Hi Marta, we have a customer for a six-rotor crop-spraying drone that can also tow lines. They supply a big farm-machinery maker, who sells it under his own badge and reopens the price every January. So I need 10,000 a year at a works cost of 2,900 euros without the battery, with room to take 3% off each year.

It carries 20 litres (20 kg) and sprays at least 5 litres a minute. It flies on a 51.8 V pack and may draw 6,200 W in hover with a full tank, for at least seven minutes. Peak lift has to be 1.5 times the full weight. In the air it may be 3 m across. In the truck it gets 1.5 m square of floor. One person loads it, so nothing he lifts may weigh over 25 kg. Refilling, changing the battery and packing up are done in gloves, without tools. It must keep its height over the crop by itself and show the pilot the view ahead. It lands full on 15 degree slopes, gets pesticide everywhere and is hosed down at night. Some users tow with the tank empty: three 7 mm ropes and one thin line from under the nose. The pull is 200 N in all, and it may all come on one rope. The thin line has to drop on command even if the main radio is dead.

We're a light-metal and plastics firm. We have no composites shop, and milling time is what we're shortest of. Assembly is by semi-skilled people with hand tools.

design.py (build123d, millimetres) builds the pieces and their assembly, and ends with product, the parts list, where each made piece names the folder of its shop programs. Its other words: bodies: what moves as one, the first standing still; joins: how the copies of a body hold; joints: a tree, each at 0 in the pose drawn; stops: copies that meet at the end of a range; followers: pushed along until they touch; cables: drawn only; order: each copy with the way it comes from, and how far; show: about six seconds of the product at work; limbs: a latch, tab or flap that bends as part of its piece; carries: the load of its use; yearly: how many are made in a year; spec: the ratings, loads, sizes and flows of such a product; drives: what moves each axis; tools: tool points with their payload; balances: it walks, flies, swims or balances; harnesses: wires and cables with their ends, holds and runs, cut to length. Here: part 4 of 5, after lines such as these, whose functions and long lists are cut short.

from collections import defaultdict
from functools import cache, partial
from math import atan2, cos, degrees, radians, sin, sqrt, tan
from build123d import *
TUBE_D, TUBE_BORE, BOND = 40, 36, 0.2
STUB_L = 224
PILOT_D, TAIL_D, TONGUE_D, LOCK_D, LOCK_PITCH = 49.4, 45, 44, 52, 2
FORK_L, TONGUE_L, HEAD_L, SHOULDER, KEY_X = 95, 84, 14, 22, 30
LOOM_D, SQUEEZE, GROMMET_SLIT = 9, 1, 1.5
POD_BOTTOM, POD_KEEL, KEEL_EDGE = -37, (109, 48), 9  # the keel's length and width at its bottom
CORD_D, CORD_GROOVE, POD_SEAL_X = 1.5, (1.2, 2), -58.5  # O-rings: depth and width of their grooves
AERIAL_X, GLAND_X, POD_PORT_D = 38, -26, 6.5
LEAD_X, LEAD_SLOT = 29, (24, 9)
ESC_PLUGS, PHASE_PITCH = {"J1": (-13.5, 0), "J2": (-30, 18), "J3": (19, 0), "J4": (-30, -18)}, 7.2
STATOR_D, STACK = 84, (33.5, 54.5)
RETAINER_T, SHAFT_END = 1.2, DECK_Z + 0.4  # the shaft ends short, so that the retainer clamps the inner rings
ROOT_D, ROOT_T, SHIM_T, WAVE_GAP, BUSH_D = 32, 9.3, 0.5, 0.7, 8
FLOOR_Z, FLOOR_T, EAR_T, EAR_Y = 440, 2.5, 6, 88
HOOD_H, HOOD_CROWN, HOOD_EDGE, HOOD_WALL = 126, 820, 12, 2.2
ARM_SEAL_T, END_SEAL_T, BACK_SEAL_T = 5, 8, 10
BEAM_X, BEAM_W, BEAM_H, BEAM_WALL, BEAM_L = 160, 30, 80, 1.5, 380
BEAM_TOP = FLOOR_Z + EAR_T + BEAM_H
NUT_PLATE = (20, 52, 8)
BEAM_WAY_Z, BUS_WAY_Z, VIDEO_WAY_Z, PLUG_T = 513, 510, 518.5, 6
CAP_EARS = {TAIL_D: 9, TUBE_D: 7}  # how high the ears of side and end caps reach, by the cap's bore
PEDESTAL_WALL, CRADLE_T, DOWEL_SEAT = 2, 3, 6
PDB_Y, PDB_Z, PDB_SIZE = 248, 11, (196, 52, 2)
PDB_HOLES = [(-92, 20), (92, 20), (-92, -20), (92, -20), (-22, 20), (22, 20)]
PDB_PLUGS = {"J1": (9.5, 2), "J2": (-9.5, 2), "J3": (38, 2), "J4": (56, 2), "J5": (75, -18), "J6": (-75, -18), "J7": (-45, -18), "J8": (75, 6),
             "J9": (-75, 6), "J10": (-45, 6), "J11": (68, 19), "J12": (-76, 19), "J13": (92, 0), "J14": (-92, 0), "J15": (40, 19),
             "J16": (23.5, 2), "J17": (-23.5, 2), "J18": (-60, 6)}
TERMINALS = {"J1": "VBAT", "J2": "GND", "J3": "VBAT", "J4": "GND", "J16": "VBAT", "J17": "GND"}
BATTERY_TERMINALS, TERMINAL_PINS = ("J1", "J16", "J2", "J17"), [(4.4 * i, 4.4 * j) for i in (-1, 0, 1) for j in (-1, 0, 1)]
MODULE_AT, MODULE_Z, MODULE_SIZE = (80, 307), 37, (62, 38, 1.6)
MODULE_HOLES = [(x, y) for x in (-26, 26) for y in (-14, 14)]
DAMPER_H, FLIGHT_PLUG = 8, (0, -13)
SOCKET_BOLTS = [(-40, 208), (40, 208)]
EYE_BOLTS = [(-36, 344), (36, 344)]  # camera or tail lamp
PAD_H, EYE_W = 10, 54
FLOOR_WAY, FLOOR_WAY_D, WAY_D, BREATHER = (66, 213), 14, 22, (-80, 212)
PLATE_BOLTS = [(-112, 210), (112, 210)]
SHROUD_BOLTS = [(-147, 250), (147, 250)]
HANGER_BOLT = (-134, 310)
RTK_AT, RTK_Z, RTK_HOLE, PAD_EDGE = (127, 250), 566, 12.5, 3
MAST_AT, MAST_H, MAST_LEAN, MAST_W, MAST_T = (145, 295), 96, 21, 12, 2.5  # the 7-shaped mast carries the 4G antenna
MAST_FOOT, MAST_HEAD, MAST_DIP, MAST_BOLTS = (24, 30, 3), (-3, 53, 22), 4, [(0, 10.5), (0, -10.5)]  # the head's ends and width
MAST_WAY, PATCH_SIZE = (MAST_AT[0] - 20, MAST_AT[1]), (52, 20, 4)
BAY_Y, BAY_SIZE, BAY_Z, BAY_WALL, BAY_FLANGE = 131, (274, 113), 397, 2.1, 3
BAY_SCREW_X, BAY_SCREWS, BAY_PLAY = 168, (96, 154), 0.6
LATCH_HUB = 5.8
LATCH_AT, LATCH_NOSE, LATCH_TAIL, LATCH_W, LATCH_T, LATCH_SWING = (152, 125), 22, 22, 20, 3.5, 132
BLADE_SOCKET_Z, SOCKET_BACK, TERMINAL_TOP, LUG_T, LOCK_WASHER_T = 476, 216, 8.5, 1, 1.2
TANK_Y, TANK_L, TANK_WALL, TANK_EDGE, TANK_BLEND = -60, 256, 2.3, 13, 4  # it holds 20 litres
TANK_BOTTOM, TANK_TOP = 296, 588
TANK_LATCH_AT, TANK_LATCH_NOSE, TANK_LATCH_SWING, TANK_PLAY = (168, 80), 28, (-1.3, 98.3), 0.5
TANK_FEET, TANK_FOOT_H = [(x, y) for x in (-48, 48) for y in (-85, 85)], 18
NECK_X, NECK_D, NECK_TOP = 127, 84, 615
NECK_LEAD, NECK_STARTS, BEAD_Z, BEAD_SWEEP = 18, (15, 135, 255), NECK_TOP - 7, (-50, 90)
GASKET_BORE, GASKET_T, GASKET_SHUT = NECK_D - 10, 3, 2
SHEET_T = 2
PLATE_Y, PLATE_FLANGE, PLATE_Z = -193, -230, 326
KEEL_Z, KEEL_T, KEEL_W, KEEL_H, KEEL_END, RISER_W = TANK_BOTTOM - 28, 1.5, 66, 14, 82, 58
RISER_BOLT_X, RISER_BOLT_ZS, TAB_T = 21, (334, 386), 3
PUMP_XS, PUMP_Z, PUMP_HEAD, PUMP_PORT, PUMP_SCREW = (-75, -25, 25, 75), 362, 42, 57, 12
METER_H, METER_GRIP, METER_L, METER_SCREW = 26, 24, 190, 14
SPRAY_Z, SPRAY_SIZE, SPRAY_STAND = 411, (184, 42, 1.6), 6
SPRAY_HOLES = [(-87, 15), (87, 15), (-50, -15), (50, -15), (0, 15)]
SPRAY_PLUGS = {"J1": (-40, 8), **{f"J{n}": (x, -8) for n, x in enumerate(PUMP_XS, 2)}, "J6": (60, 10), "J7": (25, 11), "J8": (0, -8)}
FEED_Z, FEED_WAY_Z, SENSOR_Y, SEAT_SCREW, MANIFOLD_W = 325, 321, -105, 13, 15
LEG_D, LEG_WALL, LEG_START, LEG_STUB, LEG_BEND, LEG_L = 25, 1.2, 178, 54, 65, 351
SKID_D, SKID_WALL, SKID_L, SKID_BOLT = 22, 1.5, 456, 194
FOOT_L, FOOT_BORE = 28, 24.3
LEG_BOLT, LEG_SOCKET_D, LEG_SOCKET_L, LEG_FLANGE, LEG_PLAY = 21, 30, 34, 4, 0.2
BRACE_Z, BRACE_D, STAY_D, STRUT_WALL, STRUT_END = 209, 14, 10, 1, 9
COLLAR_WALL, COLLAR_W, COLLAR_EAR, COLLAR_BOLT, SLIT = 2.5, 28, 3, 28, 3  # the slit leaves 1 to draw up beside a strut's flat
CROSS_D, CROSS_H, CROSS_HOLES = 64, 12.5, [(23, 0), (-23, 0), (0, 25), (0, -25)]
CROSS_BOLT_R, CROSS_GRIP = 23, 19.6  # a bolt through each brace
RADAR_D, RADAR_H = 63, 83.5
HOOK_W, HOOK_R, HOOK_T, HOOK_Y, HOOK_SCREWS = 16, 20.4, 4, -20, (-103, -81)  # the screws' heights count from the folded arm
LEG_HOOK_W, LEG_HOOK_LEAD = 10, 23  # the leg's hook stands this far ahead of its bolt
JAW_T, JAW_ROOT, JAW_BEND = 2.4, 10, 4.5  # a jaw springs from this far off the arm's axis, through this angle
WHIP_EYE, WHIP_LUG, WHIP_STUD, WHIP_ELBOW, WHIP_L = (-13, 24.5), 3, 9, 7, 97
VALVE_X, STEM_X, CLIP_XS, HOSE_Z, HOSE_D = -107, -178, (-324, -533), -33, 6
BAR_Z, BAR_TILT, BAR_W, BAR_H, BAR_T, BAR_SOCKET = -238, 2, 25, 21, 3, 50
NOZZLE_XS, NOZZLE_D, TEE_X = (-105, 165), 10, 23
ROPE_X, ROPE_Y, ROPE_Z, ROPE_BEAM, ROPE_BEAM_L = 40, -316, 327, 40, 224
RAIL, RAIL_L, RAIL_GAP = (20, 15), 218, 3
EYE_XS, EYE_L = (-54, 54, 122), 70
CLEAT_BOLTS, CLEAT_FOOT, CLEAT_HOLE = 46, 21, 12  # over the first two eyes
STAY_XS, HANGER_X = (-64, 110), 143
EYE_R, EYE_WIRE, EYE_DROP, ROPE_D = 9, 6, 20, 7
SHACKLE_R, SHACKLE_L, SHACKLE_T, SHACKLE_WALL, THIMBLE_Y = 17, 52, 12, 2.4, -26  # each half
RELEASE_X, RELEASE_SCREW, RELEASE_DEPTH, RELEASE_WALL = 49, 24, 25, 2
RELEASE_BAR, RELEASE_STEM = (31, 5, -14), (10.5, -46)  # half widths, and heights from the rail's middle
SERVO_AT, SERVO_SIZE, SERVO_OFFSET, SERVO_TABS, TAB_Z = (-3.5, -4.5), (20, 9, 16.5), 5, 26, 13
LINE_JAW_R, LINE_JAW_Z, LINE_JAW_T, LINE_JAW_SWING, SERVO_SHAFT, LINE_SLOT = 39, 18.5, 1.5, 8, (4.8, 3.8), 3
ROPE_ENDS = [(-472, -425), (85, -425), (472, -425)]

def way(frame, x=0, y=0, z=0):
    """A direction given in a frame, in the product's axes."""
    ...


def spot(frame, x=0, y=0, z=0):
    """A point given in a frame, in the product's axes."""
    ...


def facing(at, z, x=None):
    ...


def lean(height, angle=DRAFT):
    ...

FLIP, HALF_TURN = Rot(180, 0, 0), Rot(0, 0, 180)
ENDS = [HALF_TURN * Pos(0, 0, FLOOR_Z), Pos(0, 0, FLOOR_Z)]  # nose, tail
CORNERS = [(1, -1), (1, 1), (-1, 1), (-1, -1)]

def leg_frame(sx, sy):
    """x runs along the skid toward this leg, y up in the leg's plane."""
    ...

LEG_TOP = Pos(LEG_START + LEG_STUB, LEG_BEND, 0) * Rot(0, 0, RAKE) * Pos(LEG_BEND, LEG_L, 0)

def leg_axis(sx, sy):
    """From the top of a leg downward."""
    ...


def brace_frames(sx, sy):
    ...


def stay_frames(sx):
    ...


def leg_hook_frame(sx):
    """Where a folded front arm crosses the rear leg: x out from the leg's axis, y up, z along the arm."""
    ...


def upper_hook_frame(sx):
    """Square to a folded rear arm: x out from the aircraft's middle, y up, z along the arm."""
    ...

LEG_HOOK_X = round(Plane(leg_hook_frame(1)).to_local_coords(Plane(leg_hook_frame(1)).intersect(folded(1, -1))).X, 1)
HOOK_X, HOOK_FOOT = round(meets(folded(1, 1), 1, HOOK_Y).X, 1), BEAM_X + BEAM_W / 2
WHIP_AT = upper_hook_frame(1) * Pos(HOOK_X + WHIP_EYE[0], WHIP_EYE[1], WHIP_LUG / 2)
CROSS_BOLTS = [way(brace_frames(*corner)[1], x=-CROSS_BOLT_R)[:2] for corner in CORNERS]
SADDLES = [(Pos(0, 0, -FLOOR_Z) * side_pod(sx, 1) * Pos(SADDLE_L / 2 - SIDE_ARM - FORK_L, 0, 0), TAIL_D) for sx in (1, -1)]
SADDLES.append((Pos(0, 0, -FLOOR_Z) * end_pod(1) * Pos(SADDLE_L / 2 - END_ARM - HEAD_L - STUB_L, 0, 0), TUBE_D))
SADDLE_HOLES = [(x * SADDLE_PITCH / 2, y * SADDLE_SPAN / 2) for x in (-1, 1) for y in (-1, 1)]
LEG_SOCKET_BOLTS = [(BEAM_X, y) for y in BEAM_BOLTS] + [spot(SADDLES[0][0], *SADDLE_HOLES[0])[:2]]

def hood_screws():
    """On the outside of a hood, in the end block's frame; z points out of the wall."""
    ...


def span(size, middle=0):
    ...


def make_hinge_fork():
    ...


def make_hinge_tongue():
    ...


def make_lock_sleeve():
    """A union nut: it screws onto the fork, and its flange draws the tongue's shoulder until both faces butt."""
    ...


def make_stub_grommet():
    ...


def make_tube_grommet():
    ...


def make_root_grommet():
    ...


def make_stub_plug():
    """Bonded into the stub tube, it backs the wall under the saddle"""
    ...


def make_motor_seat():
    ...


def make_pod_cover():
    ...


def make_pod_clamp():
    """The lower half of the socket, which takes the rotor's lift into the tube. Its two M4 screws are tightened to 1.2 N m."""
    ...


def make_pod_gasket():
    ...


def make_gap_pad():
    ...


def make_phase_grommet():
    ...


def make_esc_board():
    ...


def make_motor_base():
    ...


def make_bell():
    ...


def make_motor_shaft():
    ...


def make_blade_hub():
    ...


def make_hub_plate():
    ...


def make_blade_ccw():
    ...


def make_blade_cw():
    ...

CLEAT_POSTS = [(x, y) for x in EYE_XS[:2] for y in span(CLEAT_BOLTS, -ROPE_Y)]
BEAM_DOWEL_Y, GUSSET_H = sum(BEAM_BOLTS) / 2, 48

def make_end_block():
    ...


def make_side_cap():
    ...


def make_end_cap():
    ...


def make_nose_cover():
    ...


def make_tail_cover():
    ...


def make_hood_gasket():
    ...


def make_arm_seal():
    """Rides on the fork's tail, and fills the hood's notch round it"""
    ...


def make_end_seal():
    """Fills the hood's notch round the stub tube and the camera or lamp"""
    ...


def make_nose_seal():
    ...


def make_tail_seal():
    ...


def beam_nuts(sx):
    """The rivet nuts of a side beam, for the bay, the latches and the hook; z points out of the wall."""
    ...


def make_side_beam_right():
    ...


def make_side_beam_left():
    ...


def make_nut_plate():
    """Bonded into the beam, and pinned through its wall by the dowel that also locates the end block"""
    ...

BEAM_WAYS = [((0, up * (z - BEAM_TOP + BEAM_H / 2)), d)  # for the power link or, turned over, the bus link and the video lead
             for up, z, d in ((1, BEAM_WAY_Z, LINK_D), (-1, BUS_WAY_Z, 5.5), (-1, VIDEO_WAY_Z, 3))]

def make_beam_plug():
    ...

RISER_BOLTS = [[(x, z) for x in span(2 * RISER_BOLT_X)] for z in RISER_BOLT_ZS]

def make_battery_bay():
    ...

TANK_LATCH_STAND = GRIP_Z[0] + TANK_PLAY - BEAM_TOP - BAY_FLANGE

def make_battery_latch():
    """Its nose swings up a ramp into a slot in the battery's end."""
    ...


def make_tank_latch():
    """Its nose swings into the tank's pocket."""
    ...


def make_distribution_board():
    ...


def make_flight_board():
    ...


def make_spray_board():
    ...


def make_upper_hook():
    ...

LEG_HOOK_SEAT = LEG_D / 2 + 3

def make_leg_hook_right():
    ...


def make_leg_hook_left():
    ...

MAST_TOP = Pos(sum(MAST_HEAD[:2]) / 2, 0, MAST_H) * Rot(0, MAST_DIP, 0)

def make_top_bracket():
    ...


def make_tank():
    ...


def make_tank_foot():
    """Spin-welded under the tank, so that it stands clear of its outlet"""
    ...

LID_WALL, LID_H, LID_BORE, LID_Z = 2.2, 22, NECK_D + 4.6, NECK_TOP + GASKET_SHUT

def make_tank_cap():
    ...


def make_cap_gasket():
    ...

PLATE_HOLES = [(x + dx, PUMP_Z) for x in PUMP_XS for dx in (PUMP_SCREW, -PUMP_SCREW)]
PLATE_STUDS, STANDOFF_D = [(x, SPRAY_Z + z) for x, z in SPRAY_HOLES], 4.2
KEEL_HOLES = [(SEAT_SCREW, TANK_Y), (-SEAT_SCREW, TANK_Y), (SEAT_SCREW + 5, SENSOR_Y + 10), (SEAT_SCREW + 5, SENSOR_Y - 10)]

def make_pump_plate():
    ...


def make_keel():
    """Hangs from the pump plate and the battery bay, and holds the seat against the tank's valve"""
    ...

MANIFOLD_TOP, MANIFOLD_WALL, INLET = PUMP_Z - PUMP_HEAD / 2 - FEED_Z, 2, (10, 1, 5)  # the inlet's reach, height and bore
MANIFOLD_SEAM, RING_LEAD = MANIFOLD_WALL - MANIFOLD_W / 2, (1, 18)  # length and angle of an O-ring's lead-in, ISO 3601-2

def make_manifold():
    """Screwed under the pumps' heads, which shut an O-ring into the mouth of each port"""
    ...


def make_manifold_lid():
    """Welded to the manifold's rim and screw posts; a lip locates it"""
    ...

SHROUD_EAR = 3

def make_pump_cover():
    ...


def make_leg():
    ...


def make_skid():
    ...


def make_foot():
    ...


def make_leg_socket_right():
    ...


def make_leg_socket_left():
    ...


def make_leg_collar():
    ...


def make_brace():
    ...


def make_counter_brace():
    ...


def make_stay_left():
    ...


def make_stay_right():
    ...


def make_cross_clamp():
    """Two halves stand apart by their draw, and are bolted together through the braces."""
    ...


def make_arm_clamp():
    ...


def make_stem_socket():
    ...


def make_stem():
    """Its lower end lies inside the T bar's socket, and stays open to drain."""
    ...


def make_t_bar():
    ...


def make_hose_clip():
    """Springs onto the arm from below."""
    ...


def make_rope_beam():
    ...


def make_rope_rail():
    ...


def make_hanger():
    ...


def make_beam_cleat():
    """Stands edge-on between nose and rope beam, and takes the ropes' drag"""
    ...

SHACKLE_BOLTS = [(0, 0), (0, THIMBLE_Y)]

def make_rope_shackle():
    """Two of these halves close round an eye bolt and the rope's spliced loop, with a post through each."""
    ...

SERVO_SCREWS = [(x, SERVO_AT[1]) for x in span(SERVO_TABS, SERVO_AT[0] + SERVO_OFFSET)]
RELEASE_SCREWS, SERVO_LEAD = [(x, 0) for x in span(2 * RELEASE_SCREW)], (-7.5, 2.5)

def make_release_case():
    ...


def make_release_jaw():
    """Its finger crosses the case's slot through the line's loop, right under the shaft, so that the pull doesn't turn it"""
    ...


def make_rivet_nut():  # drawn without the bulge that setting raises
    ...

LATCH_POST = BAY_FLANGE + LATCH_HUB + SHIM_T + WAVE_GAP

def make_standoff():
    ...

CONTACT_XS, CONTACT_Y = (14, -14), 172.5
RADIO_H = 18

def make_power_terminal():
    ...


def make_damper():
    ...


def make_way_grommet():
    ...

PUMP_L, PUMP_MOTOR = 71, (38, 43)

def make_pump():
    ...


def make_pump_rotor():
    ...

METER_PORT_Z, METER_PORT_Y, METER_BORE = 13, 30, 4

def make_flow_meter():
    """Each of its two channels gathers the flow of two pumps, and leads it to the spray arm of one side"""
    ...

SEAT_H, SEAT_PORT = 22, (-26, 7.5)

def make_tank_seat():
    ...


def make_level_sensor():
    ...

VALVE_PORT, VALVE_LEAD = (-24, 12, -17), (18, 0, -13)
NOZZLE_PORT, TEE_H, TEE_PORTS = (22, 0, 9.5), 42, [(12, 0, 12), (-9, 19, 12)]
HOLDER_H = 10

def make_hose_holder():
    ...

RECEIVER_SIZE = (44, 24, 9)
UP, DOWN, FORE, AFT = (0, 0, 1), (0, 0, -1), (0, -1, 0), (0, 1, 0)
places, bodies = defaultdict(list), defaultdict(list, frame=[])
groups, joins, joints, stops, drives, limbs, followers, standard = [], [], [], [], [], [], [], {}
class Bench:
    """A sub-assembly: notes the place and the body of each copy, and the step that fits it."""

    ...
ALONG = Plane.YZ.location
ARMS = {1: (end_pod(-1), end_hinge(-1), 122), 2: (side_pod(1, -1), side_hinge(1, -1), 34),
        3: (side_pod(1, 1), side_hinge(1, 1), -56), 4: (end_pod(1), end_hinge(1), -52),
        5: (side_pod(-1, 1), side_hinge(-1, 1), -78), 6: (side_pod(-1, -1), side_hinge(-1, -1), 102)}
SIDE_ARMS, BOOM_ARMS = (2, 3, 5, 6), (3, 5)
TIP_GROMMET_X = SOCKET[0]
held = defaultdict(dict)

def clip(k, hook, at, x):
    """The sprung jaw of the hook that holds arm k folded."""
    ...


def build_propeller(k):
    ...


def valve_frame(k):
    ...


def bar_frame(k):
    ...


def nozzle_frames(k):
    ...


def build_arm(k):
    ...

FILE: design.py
def build_gear(sx):
    bench = Bench("right gear" if sx > 0 else "left gear")
    bench.fit("Skid", leg_frame(sx, 1))
    for sy in (1, -1):
        frame, axis = leg_frame(sx, sy), leg_axis(sx, sy)
        outward = Rot(90 - 90 * sx * sy, 0, 0)
        strut = Bench(f"leg {len(places['Leg']) + 1}")
        leg = held[sx, sy]["leg"] = strut.fit("Leg", frame)
        strut.fit("Foot", frame * Pos(LEG_START + LEG_STUB - FOOT_L, 0, 0) * ALONG, way(frame, x=-1), 70, join=(leg, "press"))
        for collar, _ in [stay_frames(sx)] * (sy < 0) + [brace_frames(sx, sy)]:
            strut.fit("Leg collar", collar, -axis.direction, LEG_L, join=(leg, "clamp"))
        strut.fit("Leg socket right" if sx == sy else "Leg socket left", Rot(0, 0, 90 - 90 * sy), -axis.direction)
        strut.bolt(4, 40, frame * LEG_TOP * Pos(0, -LEG_BOLT, 0) * outward, LEG_SOCKET_D + 2 * lean(LEG_SOCKET_L - LEG_BOLT + 4, 1))
        if sy > 0:
            hook = leg_hook_frame(sx)
            at = hook * Pos(0, 0, sx * LEG_HOOK_LEAD)
            clip(2 if sx > 0 else 6, strut.fit("Leg hook right" if sx > 0 else "Leg hook left", at, way(hook, x=1), 30), at, LEG_HOOK_X)
            strut.screw("Button", 4, 35, hook * Pos(LEG_HOOK_SEAT, 0, 0) * ALONG)
            strut.nut("Lock", 4, hook * Pos(-LEG_D / 2, 0, 0) * ALONG * FLIP)
        bench.mount(strut, way(frame, x=1), 70)
        bench.bolt(4, 35, frame * Pos(SKID_BOLT, 0, 0) * outward, LEG_D)
    return bench


def build_beam(sx):
    bench, middle = Bench("right beam" if sx > 0 else "left beam"), Pos(sx * BEAM_X, 0, BEAM_TOP - BEAM_H / 2)
    beam = bench.fit("Side beam right" if sx > 0 else "Side beam left", middle)
    for at in beam_nuts(sx):
        bench.rivet_nut(middle * at, beam)
    for sy in (1, -1):
        seat = middle * Pos(0, sy * BEAM_DOWEL_Y, BEAM_WALL - BEAM_H / 2)
        plate = bench.fit("Nut plate", seat, (0, sy, 0), 110, join=(beam, "glue"))
        bench.dowel(14, seat * Pos(0, 0, NUT_PLATE[2] - 0.5) * FLIP, (plate, "press"))
        held[sx, sy]["plug"] = bench.fit("Beam plug", middle * facing((0, sy * BEAM_L / 2, 0), (0, -sy, 0), (sx * sy, 0, 0)), (0, sy, 0), 20,
                                         join=(beam, "press"))
        held[sx, sy]["holder"] = bench.fit("Hose holder", holder_frame(sx, sy), (sx, 0, 0), 20, join=(beam, "glue"))
    at = upper_hook_frame(sx)
    clip(3 if sx > 0 else 5, bench.fit("Upper hook", at, (sx, 0, 0), 30), at, HOOK_X)
    for y in HOOK_SCREWS:
        bench.screw("Cap", 4, 14, at * Pos(HOOK_FOOT + HOOK_T, y, 0) * ALONG)
    return bench


def holder_frame(sx, sy):
    return facing((sx * HOOK_FOOT, sy * 72, FLOOR_Z + 18), (sx, 0, 0), (0, 1, 0))


def on_plate(x, z, out=0):
    """On the pump plate's front face; z points forward, y up."""
    return facing((x, PLATE_Y - SHEET_T - out, z), (0, -1, 0), (1, 0, 0))


PORT_Y = PLATE_Y - SHEET_T - PUMP_PORT
METER_AT, SEAT_AT = Pos(0, PORT_Y, PUMP_Z + PUMP_HEAD / 2), Pos(0, TANK_Y, KEEL_Z + KEEL_T)
SENSOR_AT, SPRAY_AT = Pos(KEEL_HOLES[2][0], SENSOR_Y, KEEL_Z + KEEL_T), on_plate(0, SPRAY_Z, SPRAY_STAND)
RADAR_AT = Pos(0, 0, BRACE_Z - CROSS_H)


def build_pump_unit():
    bench = Bench("pump unit")
    plate = bench.fit("Pump plate", Pos())
    for x, z in PLATE_STUDS:
        bench.fit("Standoff", on_plate(x, z, -SHEET_T), (0, 1, 0), 15, join=(plate, "press"))
    bench.fit("Spray board", SPRAY_AT, FORE)
    for at in SPRAY_HOLES:
        bench.screw("Cap", 3, 8, SPRAY_AT * Pos(*at, SPRAY_SIZE[2]))
    keel = bench.fit("Keel", Pos(), DOWN, 30)
    for x, z in RISER_BOLTS[0]:
        bench.bolt(4, 10, on_plate(x, z, (KEEL_T - SHEET_T) / 2) * FLIP, KEEL_T + SHEET_T)
    bench.fit("Way grommet", on_plate(0, FEED_WAY_Z), AFT, 15, join=(keel, "press"))
    for n, x in enumerate(PUMP_XS, 1):
        bench.motor_unit("Pump", "Pump rotor", f"pump {n}", on_plate(x, PUMP_Z), FORE, 0.08, 0.2, 3600)
    for x, z in PLATE_HOLES:
        bench.screw("Cap", 3, 8, on_plate(x, z, -SHEET_T) * FLIP)
    for x in PUMP_XS:
        bench.fit("Port O-ring", Pos(x, PORT_Y, FEED_Z + MANIFOLD_TOP - RING_LEAD[0] - CORD_GROOVE[1] / 2), DOWN, 15)
    welded = Bench("manifold")
    gallery = welded.fit("Manifold", Pos(0, PORT_Y, FEED_Z))
    welded.fit("Manifold lid", Pos(0, PORT_Y, FEED_Z), DOWN, 20, join=(gallery, "weld"))
    bench.mount(welded, DOWN, 30)
    for x in PUMP_XS:
        bench.screw("Button", 3, 30, Pos(x + METER_SCREW, PORT_Y, FEED_Z - MANIFOLD_W / 2) * FLIP)
    for x in PUMP_XS:
        bench.fit("Port O-ring", METER_AT * Pos(x, 0, CORD_GROOVE[1] / 2), UP, 12)
    bench.steps.append({"put": [bench.copy("Flow meter", METER_AT)], "path": [(0, 0, 12), (0, -80, 0)]})
    for x in PUMP_XS:
        bench.screw("Button", 3, 30, METER_AT * Pos(x + METER_SCREW, 0, METER_GRIP))
    bench.fit("Tank seat", SEAT_AT, UP)
    bench.fit("Level sensor", SENSOR_AT, UP)
    for at in KEEL_HOLES:
        bench.screw("Button", 4, 10, Pos(*at, KEEL_Z) * FLIP)
    return bench


RAIL_Z = ROPE_Z - ROPE_BEAM / 2 - RAIL_GAP - RAIL[1] / 2
RELEASE_AT = facing((RELEASE_X, ROPE_Y - RAIL[0] / 2, RAIL_Z), (0, -1, 0), (1, 0, 0))
RECEIVER_AT = facing((HOOK_FOOT, -95, 508), (1, 0, 0), AFT)
EYE_Z = RAIL_Z - RAIL[1] / 2 - EYE_DROP


def shackle_frame(n):
    """In the eye of rope n, with -y along the rope."""
    far, z = ROPE_ENDS[n]
    return facing((EYE_XS[n], ROPE_Y, EYE_Z), FORE, (EYE_Z - z, 0, far - EYE_XS[n]))


def build_release():
    name, axle = "line release", RELEASE_AT * Pos(*SERVO_AT)
    servo, bench = Bench("release servo"), Bench("release")
    pair = [servo.copy("Servo", RELEASE_AT), servo.copy("Servo shaft", axle, name)]
    servo.step(pair, None, 0)
    servo.fit("Release jaw", axle * Pos(0, 0, LINE_JAW_Z), FORE, 10, name)
    servo.screw("Cap", 2, 6, axle * Pos(0, 0, LINE_JAW_Z + LINE_JAW_T), name)
    bench.fit("Release case", RELEASE_AT)
    bench.mount(servo, AFT, 30)
    for at in SERVO_SCREWS:
        bench.screw("Cap", 2, 8, RELEASE_AT * Pos(*at, TAB_Z - 1.5) * FLIP)
    joints.append({"name": name, "type": "hinge", "on": "frame", "moves": name, "at": spot(axle, z=SERVO_SIZE[2]), "axis": FORE,
                   "range": [0, LINE_JAW_SWING]})
    drives.append({"joint": name, "by": pair, "rated": 0.05, "peak": 0.15, "speed": 500})
    return bench


def build_rope_beam():
    bench, back = Bench("rope beam"), ROPE_Y + ROPE_BEAM / 2
    rail = bench.fit("Rope rail", Pos(ROPE_X, ROPE_Y, RAIL_Z))
    for x in EYE_XS:
        bench.fit("Rail sleeve", Pos(x, ROPE_Y, RAIL_Z), DOWN, 20, join=(rail, "glue"))
    for x in span(2 * RELEASE_SCREW):
        bench.rivet_nut(RELEASE_AT * Pos(x, 0, 0), rail)
    bench.mount(build_release(), FORE, 20)
    for at in RELEASE_SCREWS:
        bench.screw("Button", 4, 35, RELEASE_AT * Pos(*at, RELEASE_DEPTH))
    for x in EYE_XS:
        bench.fit("Eye bolt", Pos(x, ROPE_Y, RAIL_Z - RAIL[1] / 2), DOWN, 75)
        bench.fit("Rail spacer", Pos(x, ROPE_Y, RAIL_Z + RAIL[1] / 2), UP, 60)
    beam = Bench("sleeved beam")
    box = beam.fit("Rope beam", Pos(ROPE_X, ROPE_Y, ROPE_Z))
    for x in sorted((*EYE_XS, *STAY_XS, HANGER_X)):
        at = facing((x, ROPE_Y, ROPE_Z), UP if x in EYE_XS else FORE)
        beam.fit("Beam sleeve", at, way(at, z=-1), 45, join=(box, "glue"))
    bench.mount(beam, UP, 60)
    for x, out in zip(EYE_XS, (-1, 1)):
        bench.fit("Beam cleat", facing((x - out * CLEAT_HOLE, ROPE_Y, FLOOR_Z), (out, 0, 0), (0, -out, 0)), UP, 20)
    for x in EYE_XS:
        bench.nut("Lock", 6, Pos(x, ROPE_Y, ROPE_Z + ROPE_BEAM / 2 + SHEET_T * (x in EYE_XS[:2])))
    for n in (0, 2):
        for half in (shackle_frame(n), shackle_frame(n) * Rot(0, 180, 0)):
            bench.fit("Rope shackle", half, way(half, z=1), 20)
        for at in SHACKLE_BOLTS:
            bench.bolt(4, 30, shackle_frame(n) * Pos(*at), 2 * SHACKLE_T)
    bench.fit("Hanger", Pos(-HANGER_BOLT[0], back + SHEET_T, FLOOR_Z) * FLIP, AFT, 40)
    bench.fit("Stay left", stay_frames(-1)[1], AFT, 20)
    bench.fit("Stay right", stay_frames(1)[1], AFT, 20)
    for x in (*STAY_XS, HANGER_X):
        bench.bolt(5, 50, facing((x, ROPE_Y + SHEET_T / 2, ROPE_Z), AFT), ROPE_BEAM + SHEET_T)
    return bench


def end_of(k):
    """Which end block carries arm k: 0 the nose, 1 the tail."""
    return int(k in (3, 4, 5))


def rtk_frame(sx):
    return Pos(sx * RTK_AT[0], RTK_AT[1], RTK_Z)


PDB_AT = [end * Pos(0, PDB_Y, PDB_Z) for end in ENDS]
FLIGHT_AT, RADIO_AT = ENDS[0] * Pos(*MODULE_AT, MODULE_Z + DAMPER_H), ENDS[1] * Pos(*MODULE_AT, MODULE_Z)
COLLAR_GRIP = SLIT + 2 * COLLAR_EAR

# Frame and landing gear
main = Bench("sprayer")
main.fit("End block", ENDS[0])
for sx in (1, -1):
    main.mount(build_beam(sx), UP, 100)
main.fit("End block", ENDS[1], DOWN, 100)
for sx in (1, -1):
    main.mount(build_gear(sx), DOWN, 40)
    for sy in (1, -1):
        for (x, y), length in zip(LEG_SOCKET_BOLTS, (20, 20, 16)):
            main.screw("Cap", 5, length, Pos(sx * x, sy * y, FLOOR_Z - LEG_FLANGE) * FLIP)

# Pumps
main.mount(build_pump_unit(), DOWN, 60)
for at in PLATE_BOLTS:
    main.screw("Cap", 4, 10, ENDS[0] * Pos(*at, -SHEET_T) * FLIP)

# Electronics
for n, board_at in enumerate(PDB_AT):
    card = Bench(f"distribution board {n + 1}")
    bare = card.fit("Distribution board", board_at)
    for ref in TERMINALS:
        card.fit("Power terminal", board_at * Pos(*PDB_PLUGS[ref]), UP, 20, join=(bare, "solder"))
    main.mount(card, UP, 100)
    for at in PDB_HOLES:
        main.screw("Cap", 3, 8, board_at * Pos(*at, PDB_SIZE[2]))
for n, used in enumerate((("J1", "J2"), TERMINALS)):
    for ref in used:
        main.fit("Lock washer", PDB_AT[n] * Pos(*PDB_PLUGS[ref], TERMINAL_TOP + LUG_T), UP, 20)
        held[ref][n] = main.screw("Button", 5, 8, PDB_AT[n] * Pos(*PDB_PLUGS[ref], TERMINAL_TOP + LUG_T + LOCK_WASHER_T))
for n, (end, piece) in enumerate(zip(ENDS, ("Floor grommet", "Floor plug")), 1):
    main.fit(piece, end * Pos(*FLOOR_WAY, FLOOR_T) * FLIP, UP, 20, join=(f"End block-{n}", "snap"))
    main.fit("Breather", end * Pos(*BREATHER, FLOOR_T), UP, 20, join=(f"End block-{n}", "glue"))
    main.fit("Hood gasket", end * Pos(0, 0, FLOOR_T), UP, 100, join=(f"End block-{n}", "glue"))
BACK_SEAL_AT = Pos(0, BEAM_L / 2 - SQUEEZE / 4 + BACK_SEAL_T, 0) * Plane.XZ.location
main.fit("Nose seal", ENDS[0] * BACK_SEAL_AT, UP, 100, join=("End block-1", "glue"))
for at in MODULE_HOLES:
    main.fit("Damper", FLIGHT_AT * Pos(*at, -DAMPER_H), UP)
main.fit("Flight board", FLIGHT_AT, UP)
main.fit("Radio", RADIO_AT, UP)
for at in MODULE_HOLES:
    main.screw("Cap", 3, 6, FLIGHT_AT * Pos(*at, MODULE_SIZE[2]))
    main.screw("Cap", 3, 8, RADIO_AT * Pos(*at, 2))
for piece, end in zip(("Camera", "Tail lamp"), ENDS):
    main.fit(piece, end, UP, 100)
    for at in EYE_BOLTS:
        main.screw("Cap", 4, 10, end * Pos(*at, PAD_H + 4))
main.fit("Battery bay", Pos(0, BAY_Y, 0), UP, 150)
for x in span(2 * BAY_SCREW_X):
    for y in BAY_SCREWS:
        main.screw("Button", 4, 12, Pos(x, y, BEAM_TOP + BAY_FLANGE))
for x, z in RISER_BOLTS[1]:
    grip = KEEL_T + TAB_T - lean(BAY_Z - z - 4, 0.5)
    main.bolt(4, 12, facing((x, KEEL_END - KEEL_T + grip / 2, z), AFT), grip)
dock = Bench("dock")
dock.step([dock.copy("Battery socket", Pos()), dock.copy("Signal contact", Pos()), *[dock.copy("Socket contact", Pos(x, 0, 0)) for x in CONTACT_XS]],
          None, 0)
dock.fit("Tail seal", ENDS[1] * BACK_SEAL_AT, FORE, 50, join=("End block-2", "glue"))
main.mount(dock, UP, 100)
for at in SOCKET_BOLTS:
    main.screw("Cap", 4, 14, ENDS[1] * Pos(*at, PAD_H + 4))
    main.screw("Cap", 4, 8, ENDS[0] * Pos(*at, PAD_H))  # shuts the same hole in the nose

# Arms
for k in ARMS:
    saddle = min((ENDS[end_of(k)] * frame for frame, _ in SADDLES), key=lambda at: (at.position - ARMS[k][1].position).length)
    main.dowel(10, saddle * Pos(0, 0, -(TAIL_D if k in SIDE_ARMS else TUBE_D) / 2 - DOWEL_SEAT), (f"End block-{end_of(k) + 1}", "press"))
    main.mount(build_arm(k), way(ARMS[k][0], z=1), 150)
    main.fit("Side cap" if k in SIDE_ARMS else "End cap", saddle, way(saddle, z=1), join=(held[k]["clamped"], "clamp"))
    joins.append([f"End block-{end_of(k) + 1}", held[k]["clamped"], "clamp"])
    head, ears = ("Button", CAP_EARS[TAIL_D]) if k in SIDE_ARMS else ("Cap", CAP_EARS[TUBE_D])  # each torque has its own key
    for at in SADDLE_HOLES:
        main.screw(head, 5, 16, saddle * Pos(*at, ears))

# Pump cover, braces, radar and rope beam
main.steps.append({"put": [main.copy("Pump cover", Pos())], "path": [(0, 0, -1.5), (0, -110, 0)]})
for at in SHROUD_BOLTS:
    main.screw("Button", 4, 10, ENDS[0] * Pos(*at, -SHROUD_EAR) * FLIP)
for corner in CORNERS:
    held[corner]["brace"] = main.fit("Brace" if corner[0] == corner[1] else "Counter brace", brace_frames(*corner)[1], leg_axis(*corner).direction, 35)
    main.bolt(5, 16, brace_frames(*corner)[1], COLLAR_GRIP)
for turn, come in ((Pos(), UP), (FLIP, DOWN)):
    main.fit("Cross clamp", Pos(0, 0, BRACE_Z) * turn, come, 25)
for at in CROSS_BOLTS:
    main.bolt(4, 25, Pos(*at, BRACE_Z) * FLIP, CROSS_GRIP)
main.motor_unit("Radome", "Radar antenna", "radar scan", RADAR_AT, DOWN, 0.02, 0.05, 900)
for at in CROSS_HOLES:
    main.screw("Button", 4, 35, Pos(*at, BRACE_Z + CROSS_H))
slide_in = Vector(way(stay_frames(1)[1], z=1)).cross(Vector(way(stay_frames(-1)[1], z=1))).normalized()
main.mount(build_rope_beam(), slide_in if slide_in.Z < 0 else -slide_in, 50)
for at in (*CLEAT_POSTS, HANGER_BOLT):
    main.screw("Cap", 4, 10, ENDS[0] * Pos(*at, -SHEET_T) * FLIP)
for sx in (1, -1):
    main.bolt(5, 16, stay_frames(sx)[1], COLLAR_GRIP)

# Covers and antennas
tail = Bench("tail cover")
tail.fit("Tail cover", ENDS[1])
MAST_FRAME = Pos(*MAST_AT, RTK_Z)
tail.fit("Top bracket", MAST_FRAME, UP, 20)
for at in MAST_BOLTS:
    grip = MAST_FOOT[2] + HOOD_WALL - lean(abs(at[1]) - 3, 0.5)
    tail.bolt(3, 10, MAST_FRAME * Pos(*at, grip / 2 - HOOD_WALL) * FLIP, grip)
tail.fit("Mast grommet", Pos(*MAST_WAY, RTK_Z) * FLIP, UP, 15, join=("Tail cover-1", "snap"))
tail.fit("Patch antenna", MAST_FRAME * MAST_TOP, UP, 20, join=("Top bracket-1", "glue"))
for sx in (1, -1):
    tail.fit("Satellite antenna", rtk_frame(sx), UP, 20)
    tail.nut("Thin", 12, Pos(sx * RTK_AT[0], RTK_AT[1], RTK_Z - HOOD_WALL) * FLIP)
main.fit("Nose cover", ENDS[0], UP, 200)
main.mount(tail, UP, 200)
for end in ENDS:
    for frame in hood_screws():
        main.screw("Button", 4, 10, end * frame)
main.fit("Whip antenna", WHIP_AT, way(WHIP_AT, z=1), 20)
main.nut("Lock", 4, WHIP_AT * Pos(0, 0, -WHIP_LUG) * FLIP)
main.fit("Release receiver", RECEIVER_AT, (1, 0, 0), 20, join=("Side beam right-1", "glue"))

# Propellers, tank and battery
for k in ARMS:
    build_propeller(k)
TANK_AT, LID_AT = Pos(0, TANK_Y, 0), Pos(NECK_X, TANK_Y, LID_Z)
vessel, lid = Bench("tank", "tank"), Bench("tank cap", "tank cap")
vessel.fit("Tank", TANK_AT)
vessel.fit("Tank valve", TANK_AT * Pos(0, 0, TANK_BOTTOM), DOWN, 40, join=("Tank-1", "weld"))
for at in TANK_FEET:
    vessel.fit("Tank foot", TANK_AT * Pos(*at, TANK_BOTTOM), DOWN, 20, join=("Tank-1", "weld"))
lid.fit("Tank cap", LID_AT)
lid.fit("Cap gasket", LID_AT * Pos(0, 0, -GASKET_T), DOWN, 40, join=("Tank cap-1", "press"))
lid.fit("Vent valve", LID_AT, DOWN, 40, join=("Tank cap-1", "snap"))
vessel.mount(lid, UP, 40)
vessel.steps[-1].update(lead=NECK_LEAD, at=spot(LID_AT))
main.mount(vessel, UP, 340)
main.fit("Battery", Pos(), UP, 240, "battery")


def fit_latch(load, at, sx, stand, swing):
    """A turn-button on its post, braked by a wave washer."""
    name, axis = f"{load.lower()} latch {'right' if sx > 0 else 'left'}", (0, 0, sx)
    button = main.fit(f"{load} latch", at * Pos(0, 0, BAY_FLANGE + stand), (sx, 0, 0), 30, name)
    main.fit("Tank latch bush" if stand else "Latch bush", at, UP, 40)
    shim = main.fit("Latch shim", at * Pos(0, 0, BAY_FLANGE + stand + LATCH_HUB), UP, 20)
    top = at * Pos(0, 0, LATCH_POST + stand)
    main.fit("Wave washer", top * Pos(0, 0, 0.1 - WAVE_GAP), UP, 20)
    main.fit("Latch washer", top, UP, 20)
    main.screw("Button", 4, 35 if stand else 20, top * Pos(0, 0, RETAINER_T))
    joints.append({"name": name, "type": "hinge", "on": "frame", "moves": name, "at": spot(at, z=BAY_FLANGE), "axis": axis, "range": list(swing),
                   "holds_by": [shim, button]})
    stops.extend({"joint": name, "at": end, "between": [button, f"{load}-1"]} for end in swing)
    return name


battery_free = {fit_latch("Battery", Pos(sx * LATCH_AT[0], LATCH_AT[1], BEAM_TOP) * Rot(0, 0, 90 - 90 * sx), sx, 0, span(2 * LATCH_SWING)): 90
                for sx in (1, -1)}
tank_free = {fit_latch("Tank", Pos(sx * TANK_LATCH_AT[0], TANK_LATCH_AT[1], BEAM_TOP) * Rot(0, 0, 90), sx, TANK_LATCH_STAND, TANK_LATCH_SWING): 90
             for sx in (1, -1)}
joints += [
    {"name": "tank lift", "type": "slide", "on": "frame", "moves": "tank", "at": spot(TANK_AT, z=BEAM_TOP), "axis": UP, "range": [0, 300],
     "after": tank_free, "comes_out": True, "holds_by": "hand"},
    {"name": "battery lift", "type": "slide", "on": "frame", "moves": "battery", "at": (0, BAY_Y, BEAM_TOP), "axis": UP, "range": [0, 200],
     "after": battery_free, "comes_out": True, "holds_by": "hand"},
    {"name": "filler", "type": "screw", "on": "tank", "moves": "tank cap", "at": spot(LID_AT), "axis": UP, "pitch": NECK_LEAD,
     "range": [0, 360 * LID_H / NECK_LEAD], "comes_out": True}]
stops += [{"joint": "battery lift", "at": 0, "between": ["Battery-1", "Battery bay-1"]},
          {"joint": "tank lift", "at": 0, "between": ["Tank-1", "Side beam right-1"]}]


# ---------------------------------------------------------------- Wiring and hoses
# Rails: 51.8 V from the battery, whose own switch and fuse cut all drives: 120 A in loaded hover, 276 A for seconds. Two leads and two
# 85 A terminals a pole take it to the tail distribution board, and the power link (62 A) on to the nose board. Each of these makes
# two fused rails of 12 V, 1 A: one for flight board or radio, which back each other up, and one for camera or tail lamp.
# Rotors 1 to 6: one ESC board each (19.5 A in hover, limited by its shunts to 46 A), behind a 50 A fuse and the arm's loom. It also
# switches the arm's valve, behind a fuse of its own.
# Pumps, flow meter, level sensor and radar: the spray board, fed through a 3.5 A fuse by the spray link.
# The two pumps of each side feed one channel of the flow meter, and through it that side's two nozzles. The front arms carry no spray gear.
# Line release: its servo runs from the cell of its own receiver, which the whip serves.
# Signals: the motor bus (CAN, 500 kbit/s) joins only flight board and ESCs, and each ESC has a pulse line to fall back on. A second
# bus (AUX) serves radio, battery, camera, lamp and spray board. Both end in 120 ohm on each distribution board. Radar and flow meter
# hang on the spray board's own bus. The camera's video goes to the radio by coax.
harnesses = []
PDBS = ["Distribution board-1", "Distribution board-2"]
GROUND, CAN_PAIR, AUX_PAIR = ("GND", "black"), [("CANH", "yellow"), ("CANL", "green")], [("AUXH", "orange"), ("AUXL", "blue")]
SENSOR_PAIR, PULSE_COLOURS = [("SENSORH", "yellow"), ("SENSORL", "green")], list(enumerate(("white", "grey", "violet"), 1))


def plug(board, ref, **more):
    return {"board": board, "ref": ref, **more}


def terminal(on, by, frame, at, out, **more):
    return {"on": on, "by": by, "at": spot(frame, *at), "out": way(frame, *out), **more}


def hold(by, frame, at, along=(1, 0, 0), **more):
    return {"by": by, "at": spot(frame, *at), "along": way(frame, *along), **more}


def beam_holds(sx, z=BEAM_WAY_Z):
    return {name: hold(held[sx, sy]["plug"], Pos(), (sx * BEAM_X, sy * (BEAM_L - PLUG_T) / 2, z), FORE) for name, sy in (("aft", 1), ("fore", -1))}


def straight_through(wires, size="AWG26", a="a", b="b", amps=0.1):
    return [[net, f"{a}.{pin}", f"{b}.{pin}", f"{size} {colour} silicone", amps if colour in ("red", "black") else 0.05] for pin,
            (net, colour) in enumerate(wires, 1)]


def jacketed(kind, d, wires, amps, a="a", b="b"):
    cores = [[net, str(pin), str(pin), colour, amps] for pin, (net, colour) in enumerate(wires, 1)]
    return [{"kind": kind, "d": d, "from": a, "to": b, "cores": cores}]


def lead(name, after, a, b, via, holds=None, **contents):
    harnesses.append({"name": name, "after": after, "ends": {"a": a, "b": b}, "holds": holds or {}, "runs": [["a", *via, "b"]], **contents})


def hose(name, after, a, b, via, holds=None, d=HOSE_D):
    lead(name, after, a, b, via, holds, cables=[{"kind": f"white PU hose {d}x{round(0.7 * d)}", "d": d, "from": "a", "to": "b"}])

def arm_loom(k, outlet):
    pod, hinge, _ = ARMS[k]
    esc, board, mounted, podded = f"ESC board-{k}", PDBS[end_of(k)], f"@arm {k}", f"@pod {k}"
    root_x = PLUG_T / 2 + 1 - (FORK_L if k in SIDE_ARMS else HEAD_L + STUB_L)
    step, quarters = (50, range(11)) if k in SIDE_ARMS else (40, range(-5, 3))
    coil = [spot(hinge * Rot(90 * n, 0, 0), step * n, -12 if n else -5) for n in quarters]  # the slack that folding draws out of the tube
    loom = {"name": f"Arm loom {k}", "after": held[k]["bare"],
            "ends": {"power": plug(board, f"J{4 + outlet}", after=mounted), "bus": plug(board, f"J{7 + outlet}", after=mounted),
                     "esc": plug(esc, "J1", after=podded), "can": plug(esc, "J2", after=podded)},
            "holds": {"root": hold(held[k]["root"], hinge, (root_x, 0, 0), after=held[k]["root"]),
                      "tip": hold(held[k]["tip"], pod, (TIP_GROMMET_X + PLUG_T / 2, 0, 0), after=held[k]["tip"])},
            "runs": [["power", 75 if k in SIDE_ARMS else 100, "root"], ["bus", 90, "root"],
                     {"via": ["root", 690 if k in SIDE_ARMS else 392, *coil, "tip"], "cover": "braid"},
                     ["tip", 45, "esc"], ["tip", 75, "can"]],
            "wires": [[f"ARM{outlet}>VBAT", "power.2", "esc.2", "AWG12 red silicone", 19.5], ["GND", "power.1", "esc.1", "AWG12 black silicone", 19.5]],
            "cables": jacketed("2x2x0.14 twisted cable", 3.2, [GROUND, (f"NEAR{outlet}>PULSE", "white"), *CAN_PAIR], 0.05, "bus", "can")}
    if k in BOOM_ARMS:
        near = k == BOOM_ARMS[0]
        loom["ends"].update(radio=terminal("Radio-1", "U.FL", RADIO_AT, (8 if near else 0, -12, RADIO_H), UP, exit=FORE, after=mounted),
                            aerial=terminal(held[k]["aerial"], "U.FL", pod, (AERIAL_X, 0, POD_BOTTOM + 7), UP, exit=way(pod, y=1)))
        loom["runs"] += [["radio", 90 if near else 250, "root"], ["tip", 150, spot(pod, -30, 0, -22), spot(pod, 10, 16, -25), "aerial"]]
        loom["cables"].append({"kind": "micro coax", "d": 1.37, "from": "radio", "to": "aerial"})
    harnesses.append(loom)
    lead(f"Phase leads {k}", esc, terminal(f"Stator-{k}", "lead", pod, (LEAD_X, 0, STACK[0] - 2), DOWN, row=way(pod, y=-1), pitch=PHASE_PITCH),
         plug(esc, "J3", fitted_in_place=True), [84, spot(pod, 31, 0, 12), spot(pod, 38, 0, -10)],
         wires=[[phase, f"a.{pin}", f"b.{pin}", "AWG14 black silicone", 24] for pin, phase in enumerate("UVW", 1)])
    if k in BOOM_ARMS:
        lead(f"Valve lead {k}", podded, plug(esc, "J4", fitted_in_place=True),
             terminal(held[k]["valve"], "M5 3", valve_frame(k), VALVE_LEAD, (1, 0, 0), after=held[k]["valve"]),
             [95, spot(pod, -36, 18, -16), spot(pod, -38, -14, -18), "gland", 50],
             {"gland": hold(held[k]["gland"], pod, (GLAND_X, 0, POD_BOTTOM + 1), DOWN)},
             cables=jacketed("2x0.14 cable", 3, [("VVALVE", "red"), ("VALVE", "black")], 0.06))


def arm_hoses(k, sx):
    pod, (x, y, z), inward = ARMS[k][0], VALVE_PORT, (-1, 0, 0)
    holds = {name: hold(ring, pod, (at, 0, HOSE_Z)) for name, ring, at in zip(("inner", "outer"), held[k]["clips"], CLIP_XS[::-1])}
    holds.update({name: hold(held[sx, end]["holder"], holder_frame(sx, end), (0, 0, HOLDER_H)) for name, end in (("fore", -1), ("aft", 1))})
    hose(f"Arm hose {k}", f"@arm {k}", terminal("Flow meter-1", "fitting", METER_AT, (sx * METER_L / 2, METER_PORT_Y, METER_PORT_Z), (sx, 0, 0)),
         terminal(held[k]["valve"], "fitting", valve_frame(k), (x, -sx * y, z), inward),
         [265, (sx * 198, -205, 418), "fore", 145, "aft", 305, "inner", 211, "outer", 200, spot(pod, STEM_X, -sx * 18, -50)], holds)
    n, tee = BOOM_ARMS.index(k), bar_frame(k) * Pos(TEE_X, 0, BAR_T)
    hose(f"Drop hose {k}", f"@boom {k}", terminal(held[k]["valve"], "fitting", valve_frame(k), (x, sx * y, z), inward),
         terminal(f"Hose tee-{n + 1}", "fitting", tee, (0, 0, TEE_H), UP),
         [106, spot(pod, STEM_X + 4, sx * 17, -68), "stem", 92, spot(pod, STEM_X + 6, sx * 13, -155)],
         {"stem": {"tie": f"Stem-{n + 1}", "at": spot(pod, STEM_X - 8.6, sx * 8.6, -115), "along": DOWN}})
    for m, (port, nozzle) in enumerate(zip(TEE_PORTS[::-1], nozzle_frames(k)), 1):
        hose(f"Nozzle hose {2 * n + m}", f"Hose tee-{n + 1}", terminal(f"Hose tee-{n + 1}", "fitting", tee, port, (2 * m - 3, 0, 0)),
             terminal(f"Nozzle body-{2 * n + m}", "fitting", nozzle, NOZZLE_PORT, (1, 0, 0)), [(102, 110)[m - 1]])


for k in ARMS:
    arm_loom(k, (1, 3, 2)[k % 3])
for k, sx in zip(BOOM_ARMS, (1, -1)):
    arm_hoses(k, sx)


# Power and bus in the centre frame
def lug(end, ref, **more):
    """A ring terminal on a distribution board, pointing to the middle of the aircraft."""
    return terminal(held[ref][end], "ring M5", PDB_AT[end], (*PDB_PLUGS[ref], TERMINAL_TOP), FORE, row=UP, **more)


for n, ref in enumerate(BATTERY_TERMINALS, 1):
    lead(f"Battery lead {n}", "@dock", terminal("Battery socket-1", "lead", PDB_AT[1], (PDB_PLUGS[ref][0], SOCKET_BACK - PDB_Y, TERMINAL_TOP), AFT),
         lug(1, ref), [23.1], wires=straight_through([GROUND if TERMINALS[ref] == "GND" else ("VBAT", "red")], "16 mm2", amps=60))
lead("Battery data lead", "@dock", plug(PDBS[1], "J18"),
     terminal("Battery socket-1", "lead", Pos(), (-18, SOCKET_BACK, BLADE_SOCKET_Z - 4), AFT), [90, (-45, 240, 492)],
     cables=jacketed("3x0.14 twisted cable", 3, [GROUND, *AUX_PAIR], 0.05))
harnesses.append({
    "name": "Power link", "after": "@dock",
    "ends": {"tail+": lug(1, "J3"), "tail-": lug(1, "J4"), "nose+": lug(0, "J1", fitted_in_place=True), "nose-": lug(0, "J2", fitted_in_place=True)},
    "holds": beam_holds(1),
    "runs": [["tail+", 175, (110, 214, 522), "aft"], ["tail-", 165, (110, 222, 514), "aft"], {"via": ["aft", 379, "fore"], "cover": "braid"},
             ["fore", 230, (110, -214, 522), "nose+"], ["fore", 210, (110, -222, 514), "nose-"]],
    "wires": [["VBAT", "tail+.1", "nose+.1", "AWG6 red silicone", 62], ["GND", "tail-.1", "nose-.1", "AWG6 black silicone", 62]]})
LINK_WIRES = [("+12V>SPARE", "red"), GROUND, *AUX_PAIR, *CAN_PAIR, *[(f"NEAR{n}>FAR{n}", colour) for n, colour in PULSE_COLOURS], ("SPARE>+12V", "brown")]
lead("Bus link", "@dock", plug(PDBS[1], "J14"), plug(PDBS[0], "J13", fitted_in_place=True),
     [135, (-125, 222, 518), "aft", 380, "fore", 135, (-125, -222, 518)], beam_holds(-1, BUS_WAY_Z),
     cables=jacketed("5x2x0.14 twisted cable", BEAM_WAYS[1][1], LINK_WIRES, 0.45))
lead("Video lead", "@dock", terminal("Camera-1", "lead", ENDS[0], (EYE_W / 2, 338, 44), (1, 0, 0)),
     terminal("Radio-1", "SMA", RADIO_AT, (0, 12, RADIO_H), UP, exit=FORE, fitted_in_place=True),
     [255, (-118, -315, 500), (-125, -270, 522), (-155, -225, 528), "fore", 378, "aft", 340, (-155, 225, 528), (-110, 262, 532), (40, 262, 530)],
     beam_holds(-1, VIDEO_WAY_Z), cables=[{"kind": "coax", "d": BEAM_WAYS[2][1], "from": "a", "to": "b"}])
MODULE_WIRES = [("MODULE>+12V", "red"), GROUND, *AUX_PAIR]
lead("Flight board lead", "Flight board-1", plug(PDBS[0], "J11", keyed="label"), plug("Flight board-1", "J1", keyed="label"), [75],
     wires=straight_through([*MODULE_WIRES, *CAN_PAIR, *[(f"{end}{n}", colour) for end in ("NEAR", "FAR") for n, colour in PULSE_COLOURS]]))
lead("Radio lead", "Radio-1", plug(PDBS[1], "J11"), terminal("Radio-1", "JST GH 4", RADIO_AT, (-14, -13, RADIO_H), UP, row=(1, 0, 0)), [70],
     wires=straight_through(MODULE_WIRES, amps=0.45))
for unit, end, pdb in zip(("Camera", "Tail lamp"), ENDS, PDBS):
    lead(f"{unit} lead", f"{unit}-1", plug(pdb, "J12", keyed="red housing"), terminal(f"{unit}-1", "lead", end, (-EYE_W / 2, 338, 44), (-1, 0, 0)),
         [135, spot(end, -76, 282, 60)], wires=straight_through([("EYE+12V", "red"), *MODULE_WIRES[1:]], amps=0.35))
for n, (sx, via) in enumerate(((1, [170, (60, 270, 540)]), (-1, [275, (48, 285, 525), (0, 266, 545), (-60, 255, 545)])), 1):
    lead(f"Satellite lead {n}", "Radio-1", terminal("Radio-1", "U.FL", RADIO_AT, (sx * 16, 6, RADIO_H), UP, exit=FORE),
         terminal(f"Satellite antenna-{n}", "U.FL", rtk_frame(sx), (0, 0, -13), DOWN, exit=(-sx, 0, 0)), via,
         cables=[{"kind": "micro coax", "d": 1.37, "from": "a", "to": "b"}])
lead("4G lead", "Patch antenna-1", terminal("Patch antenna-1", "lead", MAST_FRAME * MAST_TOP, (10, PATCH_SIZE[1] / 2, 1.5), (0, 1, 0)),
     terminal("Radio-1", "U.FL", RADIO_AT, (16, -4, RADIO_H), UP, exit=(1, 0, 0), after="Nose cover-1"),
     [65, spot(MAST_FRAME, 33, 18, MAST_H - 8), "mast", 70, spot(MAST_FRAME, -8, 9, 22), "way", 170, (100, 270, 535)],
     {"mast": {"tie": "Top bracket-1", "at": spot(MAST_FRAME, lean(50, MAST_LEAN) - 6, MAST_W / 2 + 1, 50), "along": way(Rot(0, MAST_LEAN, 0), z=-1)},
      "way": hold("Mast grommet-1", Pos(), (*MAST_WAY, RTK_Z - 1), DOWN)},
     cables=[{"kind": "micro coax", "d": 1.8, "from": "a", "to": "b"}])
lead("Release aerial lead", "Release receiver-1", terminal("Whip antenna-1", "lead", WHIP_AT, (0, 0, WHIP_ELBOW + 5), (0, 0, 1)),
     terminal("Release receiver-1", "lead", RECEIVER_AT, (RECEIVER_SIZE[0] / 2, 0, 4.5), (1, 0, 0)),
     [65, spot(WHIP_AT, -10, -16, 16), "hook", 80],
     {"hook": {"tie": "Upper hook-1", "at": spot(upper_hook_frame(1), HOOK_X - HOOK_R - JAW_T - 1.2, -18, HOOK_W / 2 + 1),
               "along": way(upper_hook_frame(1), y=-1)}},
     cables=[{"kind": "micro coax", "d": 1.8, "from": "a", "to": "b"}])
lead("Release lead", "Release receiver-1", terminal("Release receiver-1", "lead", RECEIVER_AT, (-RECEIVER_SIZE[0] / 2, 0, 4.5), (-1, 0, 0)),
     terminal("Servo-1", "lead", RELEASE_AT, (SERVO_AT[0] + SERVO_OFFSET + SERVO_SIZE[0] / 2, *SERVO_LEAD), (1, 0, 0)),
     [59, "fore", 182, (188, -235, 535), (182, -298, 560), "cover", 270, (182, -326, 400), (168, -328, 325), "rail", 69,
      spot(RELEASE_AT, RELEASE_BAR[0], *SERVO_LEAD)],
     {"fore": hold("tape", Pos(), (HOOK_FOOT + 1.6, -175, 510), FORE, on="Side beam right-1"),
      "cover": hold("tape", Pos(), (171.8, -317, 530), DOWN, on="Nose cover-1"),
      "rail": hold("tape", RELEASE_AT, (81, 0, 1.6), (-1, 0, 0), on="Rope rail-1")},
     cables=jacketed("3x0.14 white cable", 2.8, [("SERVO+5V", "red"), ("SERVO0V", "black"), ("SERVO", "white")], 0.4))

# Pump unit
SPRAY = "Spray board-1"
lead("Spray link", "Floor grommet-1", plug(PDBS[0], "J15", keyed="label"), plug(SPRAY, "J1", keyed="label", fitted_in_place=True), [85, "floor", 43],
     {"floor": hold("Floor grommet-1", ENDS[0], (*FLOOR_WAY, FLOOR_T / 2), DOWN)},
     wires=straight_through([("VSPRAY>VBAT", "red"), GROUND, *AUX_PAIR], "AWG22", amps=2.6))
for n, x in enumerate(PUMP_XS, 1):
    lead(f"Pump lead {n}", f"Pump-{n}", plug(SPRAY, f"J{n + 1}"), terminal(f"Pump-{n}", "lead", on_plate(x, PUMP_Z), (0, PUMP_MOTOR[0] / 2, 32),
        (0, 1, 0)), [36],
         wires=straight_through([("VBAT", "red"), GROUND, (f"PWM{n}", "white"), (f"TACH{n}", "blue")], "AWG24", amps=0.6))
lead("Meter lead", "Flow meter-1", plug(SPRAY, "J7"), terminal("Flow meter-1", "lead", METER_AT, (SPRAY_PLUGS["J7"][0], 8, METER_H), UP), [45],
     wires=straight_through([("+12V", "red"), GROUND, *SENSOR_PAIR]))
lead("Level lead", "Level sensor-1", plug(SPRAY, "J8"), terminal("Level sensor-1", "lead", SENSOR_AT, (0, -15, 12), FORE),
     [190, (0, -220, 370), (6, PLATE_Y, FEED_WAY_Z + 3)],
     wires=straight_through([("+12V", "red"), GROUND, ("LEVEL", "white")]))
brace_at = brace_frames(1, -1)[1]
lead("Radar cable", "@pump unit", plug(SPRAY, "J6"), terminal("Radome-1", "lead", RADAR_AT * Rot(0, 0, -50), (RADAR_D / 2, 0, -8), (1, 0, 0),
    after="Radome-1"),
     [205, (128, -226, 420), (156, -222, 360), "leg", 255, (180, -200, 235), (160, -175, 172), "brace", 105],
     {"leg": {"tie": held[1, -1]["leg"], "at": spot(leg_frame(1, -1) * LEG_TOP, 0, -130, LEG_D / 2 + 2.2), "along": tuple(leg_axis(1, -1).direction)},
      "brace": {"tie": held[1, -1]["brace"], "at": spot(Pos(0, 0, -BRACE_D / 2 - 2.2) * brace_at, 165), "along": way(brace_at, x=1),
                "after": "Radome-1"}},
     cables=jacketed("4x0.25 white cable", 4, [("VRADAR", "red"), GROUND, *SENSOR_PAIR], 0.25))
hose("Feed hose", "Tank seat-1", terminal("Tank seat-1", "fitting", SEAT_AT, (0, *SEAT_PORT), FORE),
     terminal("Manifold-1", "fitting", Pos(0, PORT_Y, FEED_Z), (0, *INLET[:2]), AFT),
     [174, (0, PLATE_Y, FEED_WAY_Z)], d=10)


def copies(piece, shape):
    return [at * shape for at in places[piece]]


if __name__ == "__main__":
    assembly = Compound(children=[
        *copies("End block", make_end_block()),  # End block
        *copies("Side beam right", make_side_beam_right()),  # Side beam right
        *copies("Nut plate", make_nut_plate()),  # Nut plate
        *copies("Beam plug", make_beam_plug()),  # Beam plug
        *copies("Upper hook", make_upper_hook()),  # Upper hook
        *copies("Side beam left", make_side_beam_left()),  # Side beam left
        *copies("Skid", make_skid()),  # Skid
        *copies("Leg", make_leg()),  # Leg
        *copies("Foot", make_foot()),  # Foot
        *copies("Leg collar", make_leg_collar()),  # Leg collar
        *copies("Leg socket right", make_leg_socket_right()),  # Leg socket right
        *copies("Leg hook right", make_leg_hook_right()),  # Leg hook right
        *copies("Leg hook left", make_leg_hook_left()),  # Leg hook left
        *copies("Leg socket left", make_leg_socket_left()),  # Leg socket left
        *copies("Pump plate", make_pump_plate()),  # Pump plate
        *copies("Spray board", make_spray_board()),  # Spray board
        *copies("Keel", make_keel()),  # Keel
        *copies("Distribution board", make_distribution_board()),  # Distribution board
        *copies("Flight board", make_flight_board()),  # Flight board
        *copies("Battery bay", make_battery_bay()),  # Battery bay
        *copies("Hinge fork", make_hinge_fork()),  # Hinge fork
        *copies("Hinge tongue", make_hinge_tongue()),  # Hinge tongue
        *copies("Lock sleeve", make_lock_sleeve()),  # Lock sleeve
        *copies("Tube grommet", make_tube_grommet()),  # Tube grommet
        *copies("Motor seat", make_motor_seat()),  # Motor seat
        *copies("Phase grommet", make_phase_grommet()),  # Phase grommet
        *copies("Bell", make_bell()),  # Bell
        *copies("Motor shaft", make_motor_shaft()),  # Motor shaft
        *copies("Motor base", make_motor_base()),  # Motor base
        *copies("Gap pad", make_gap_pad()),  # Gap pad
        *copies("ESC board", make_esc_board()),  # ESC board
        *copies("Pod cover", make_pod_cover()),  # Pod cover
        *copies("End cap", make_end_cap()),  # End cap
        *copies("Root grommet", make_root_grommet()),  # Root grommet
        *copies("Hose clip", make_hose_clip()),  # Hose clip
        *copies("Arm clamp", make_arm_clamp()),  # Arm clamp
        *copies("Stem socket", make_stem_socket()),  # Stem socket
        *copies("Side cap", make_side_cap()),  # Side cap
        *copies("T bar", make_t_bar()),  # T bar
        *copies("Stem", make_stem()),  # Stem
        *copies("Pump cover", make_pump_cover()),  # Pump cover
        *copies("Brace", make_brace()),  # Brace
        *copies("Cross clamp", make_cross_clamp()),  # Cross clamp
        *copies("Rope rail", make_rope_rail()),  # Rope rail
        *copies("Rope beam", make_rope_beam()),  # Rope beam
        *copies("Beam cleat", make_beam_cleat()),  # Beam cleat
        *copies("Hanger", make_hanger()),  # Hanger
        *copies("Stay left", make_stay_left()),  # Stay left
        *copies("Stay right", make_stay_right()),  # Stay right
        *copies("Tail cover", make_tail_cover()),  # Tail cover
        *copies("Top bracket", make_top_bracket()),  # Top bracket
        *copies("Nose cover", make_nose_cover()),  # Nose cover
        *copies("Blade hub", make_blade_hub()),  # Blade hub
        *copies("Blade CCW", make_blade_ccw()),  # Blade CCW
        *copies("Hub plate", make_hub_plate()),  # Hub plate
        *copies("Blade CW", make_blade_cw()),  # Blade CW
        *copies("Tank", make_tank()),  # Tank
        *copies("Tank cap", make_tank_cap()),  # Tank cap
        *copies("Cap gasket", make_cap_gasket()),  # Cap gasket
        *copies("Battery latch", make_battery_latch()),  # Battery latch
        *copies("Tank latch", make_tank_latch()),  # Tank latch
        *copies("Tank foot", make_tank_foot()),  # Tank foot
        *copies("Counter brace", make_counter_brace()),  # Counter brace
        *copies("Pod clamp", make_pod_clamp()),  # Pod clamp
        *copies("Pod gasket", make_pod_gasket()),  # Pod gasket
        *copies("Stub plug", make_stub_plug()),  # Stub plug
        *copies("Stub grommet", make_stub_grommet()),  # Stub grommet
        *copies("Hood gasket", make_hood_gasket()),  # Hood gasket
        *copies("Arm seal", make_arm_seal()),  # Arm seal
        *copies("End seal", make_end_seal()),  # End seal
        *copies("Nose seal", make_nose_seal()),  # Nose seal
        *copies("Tail seal", make_tail_seal()),  # Tail seal
        *copies("Manifold", make_manifold()),  # Manifold
        *copies("Manifold lid", make_manifold_lid()),  # Manifold lid
        *copies("Rope shackle", make_rope_shackle()),  # Rope shackle
        *copies("Release case", make_release_case()),  # Release case
        *copies("Release jaw", make_release_jaw()),  # Release jaw
        *copies("Rivet nut", make_rivet_nut()),  # Rivet nut
        *copies("Hose holder", make_hose_holder()),  # Hose holder
        *copies("Way grommet", make_way_grommet()),  # Way grommet
        *copies("Standoff", make_standoff()),  # Standoff
        *copies("Pump", make_pump()),  # Pump
        *copies("Pump rotor", make_pump_rotor()),  # Pump rotor
        *copies("Flow meter", make_flow_meter()),  # Flow meter
        *copies("Tank seat", make_tank_seat()),  # Tank seat
        *copies("Level sensor", make_level_sensor()),  # Level sensor
        *copies("Power terminal", make_power_terminal()),  # Power terminal
        *copies("Damper", make_damper()),  # Damper
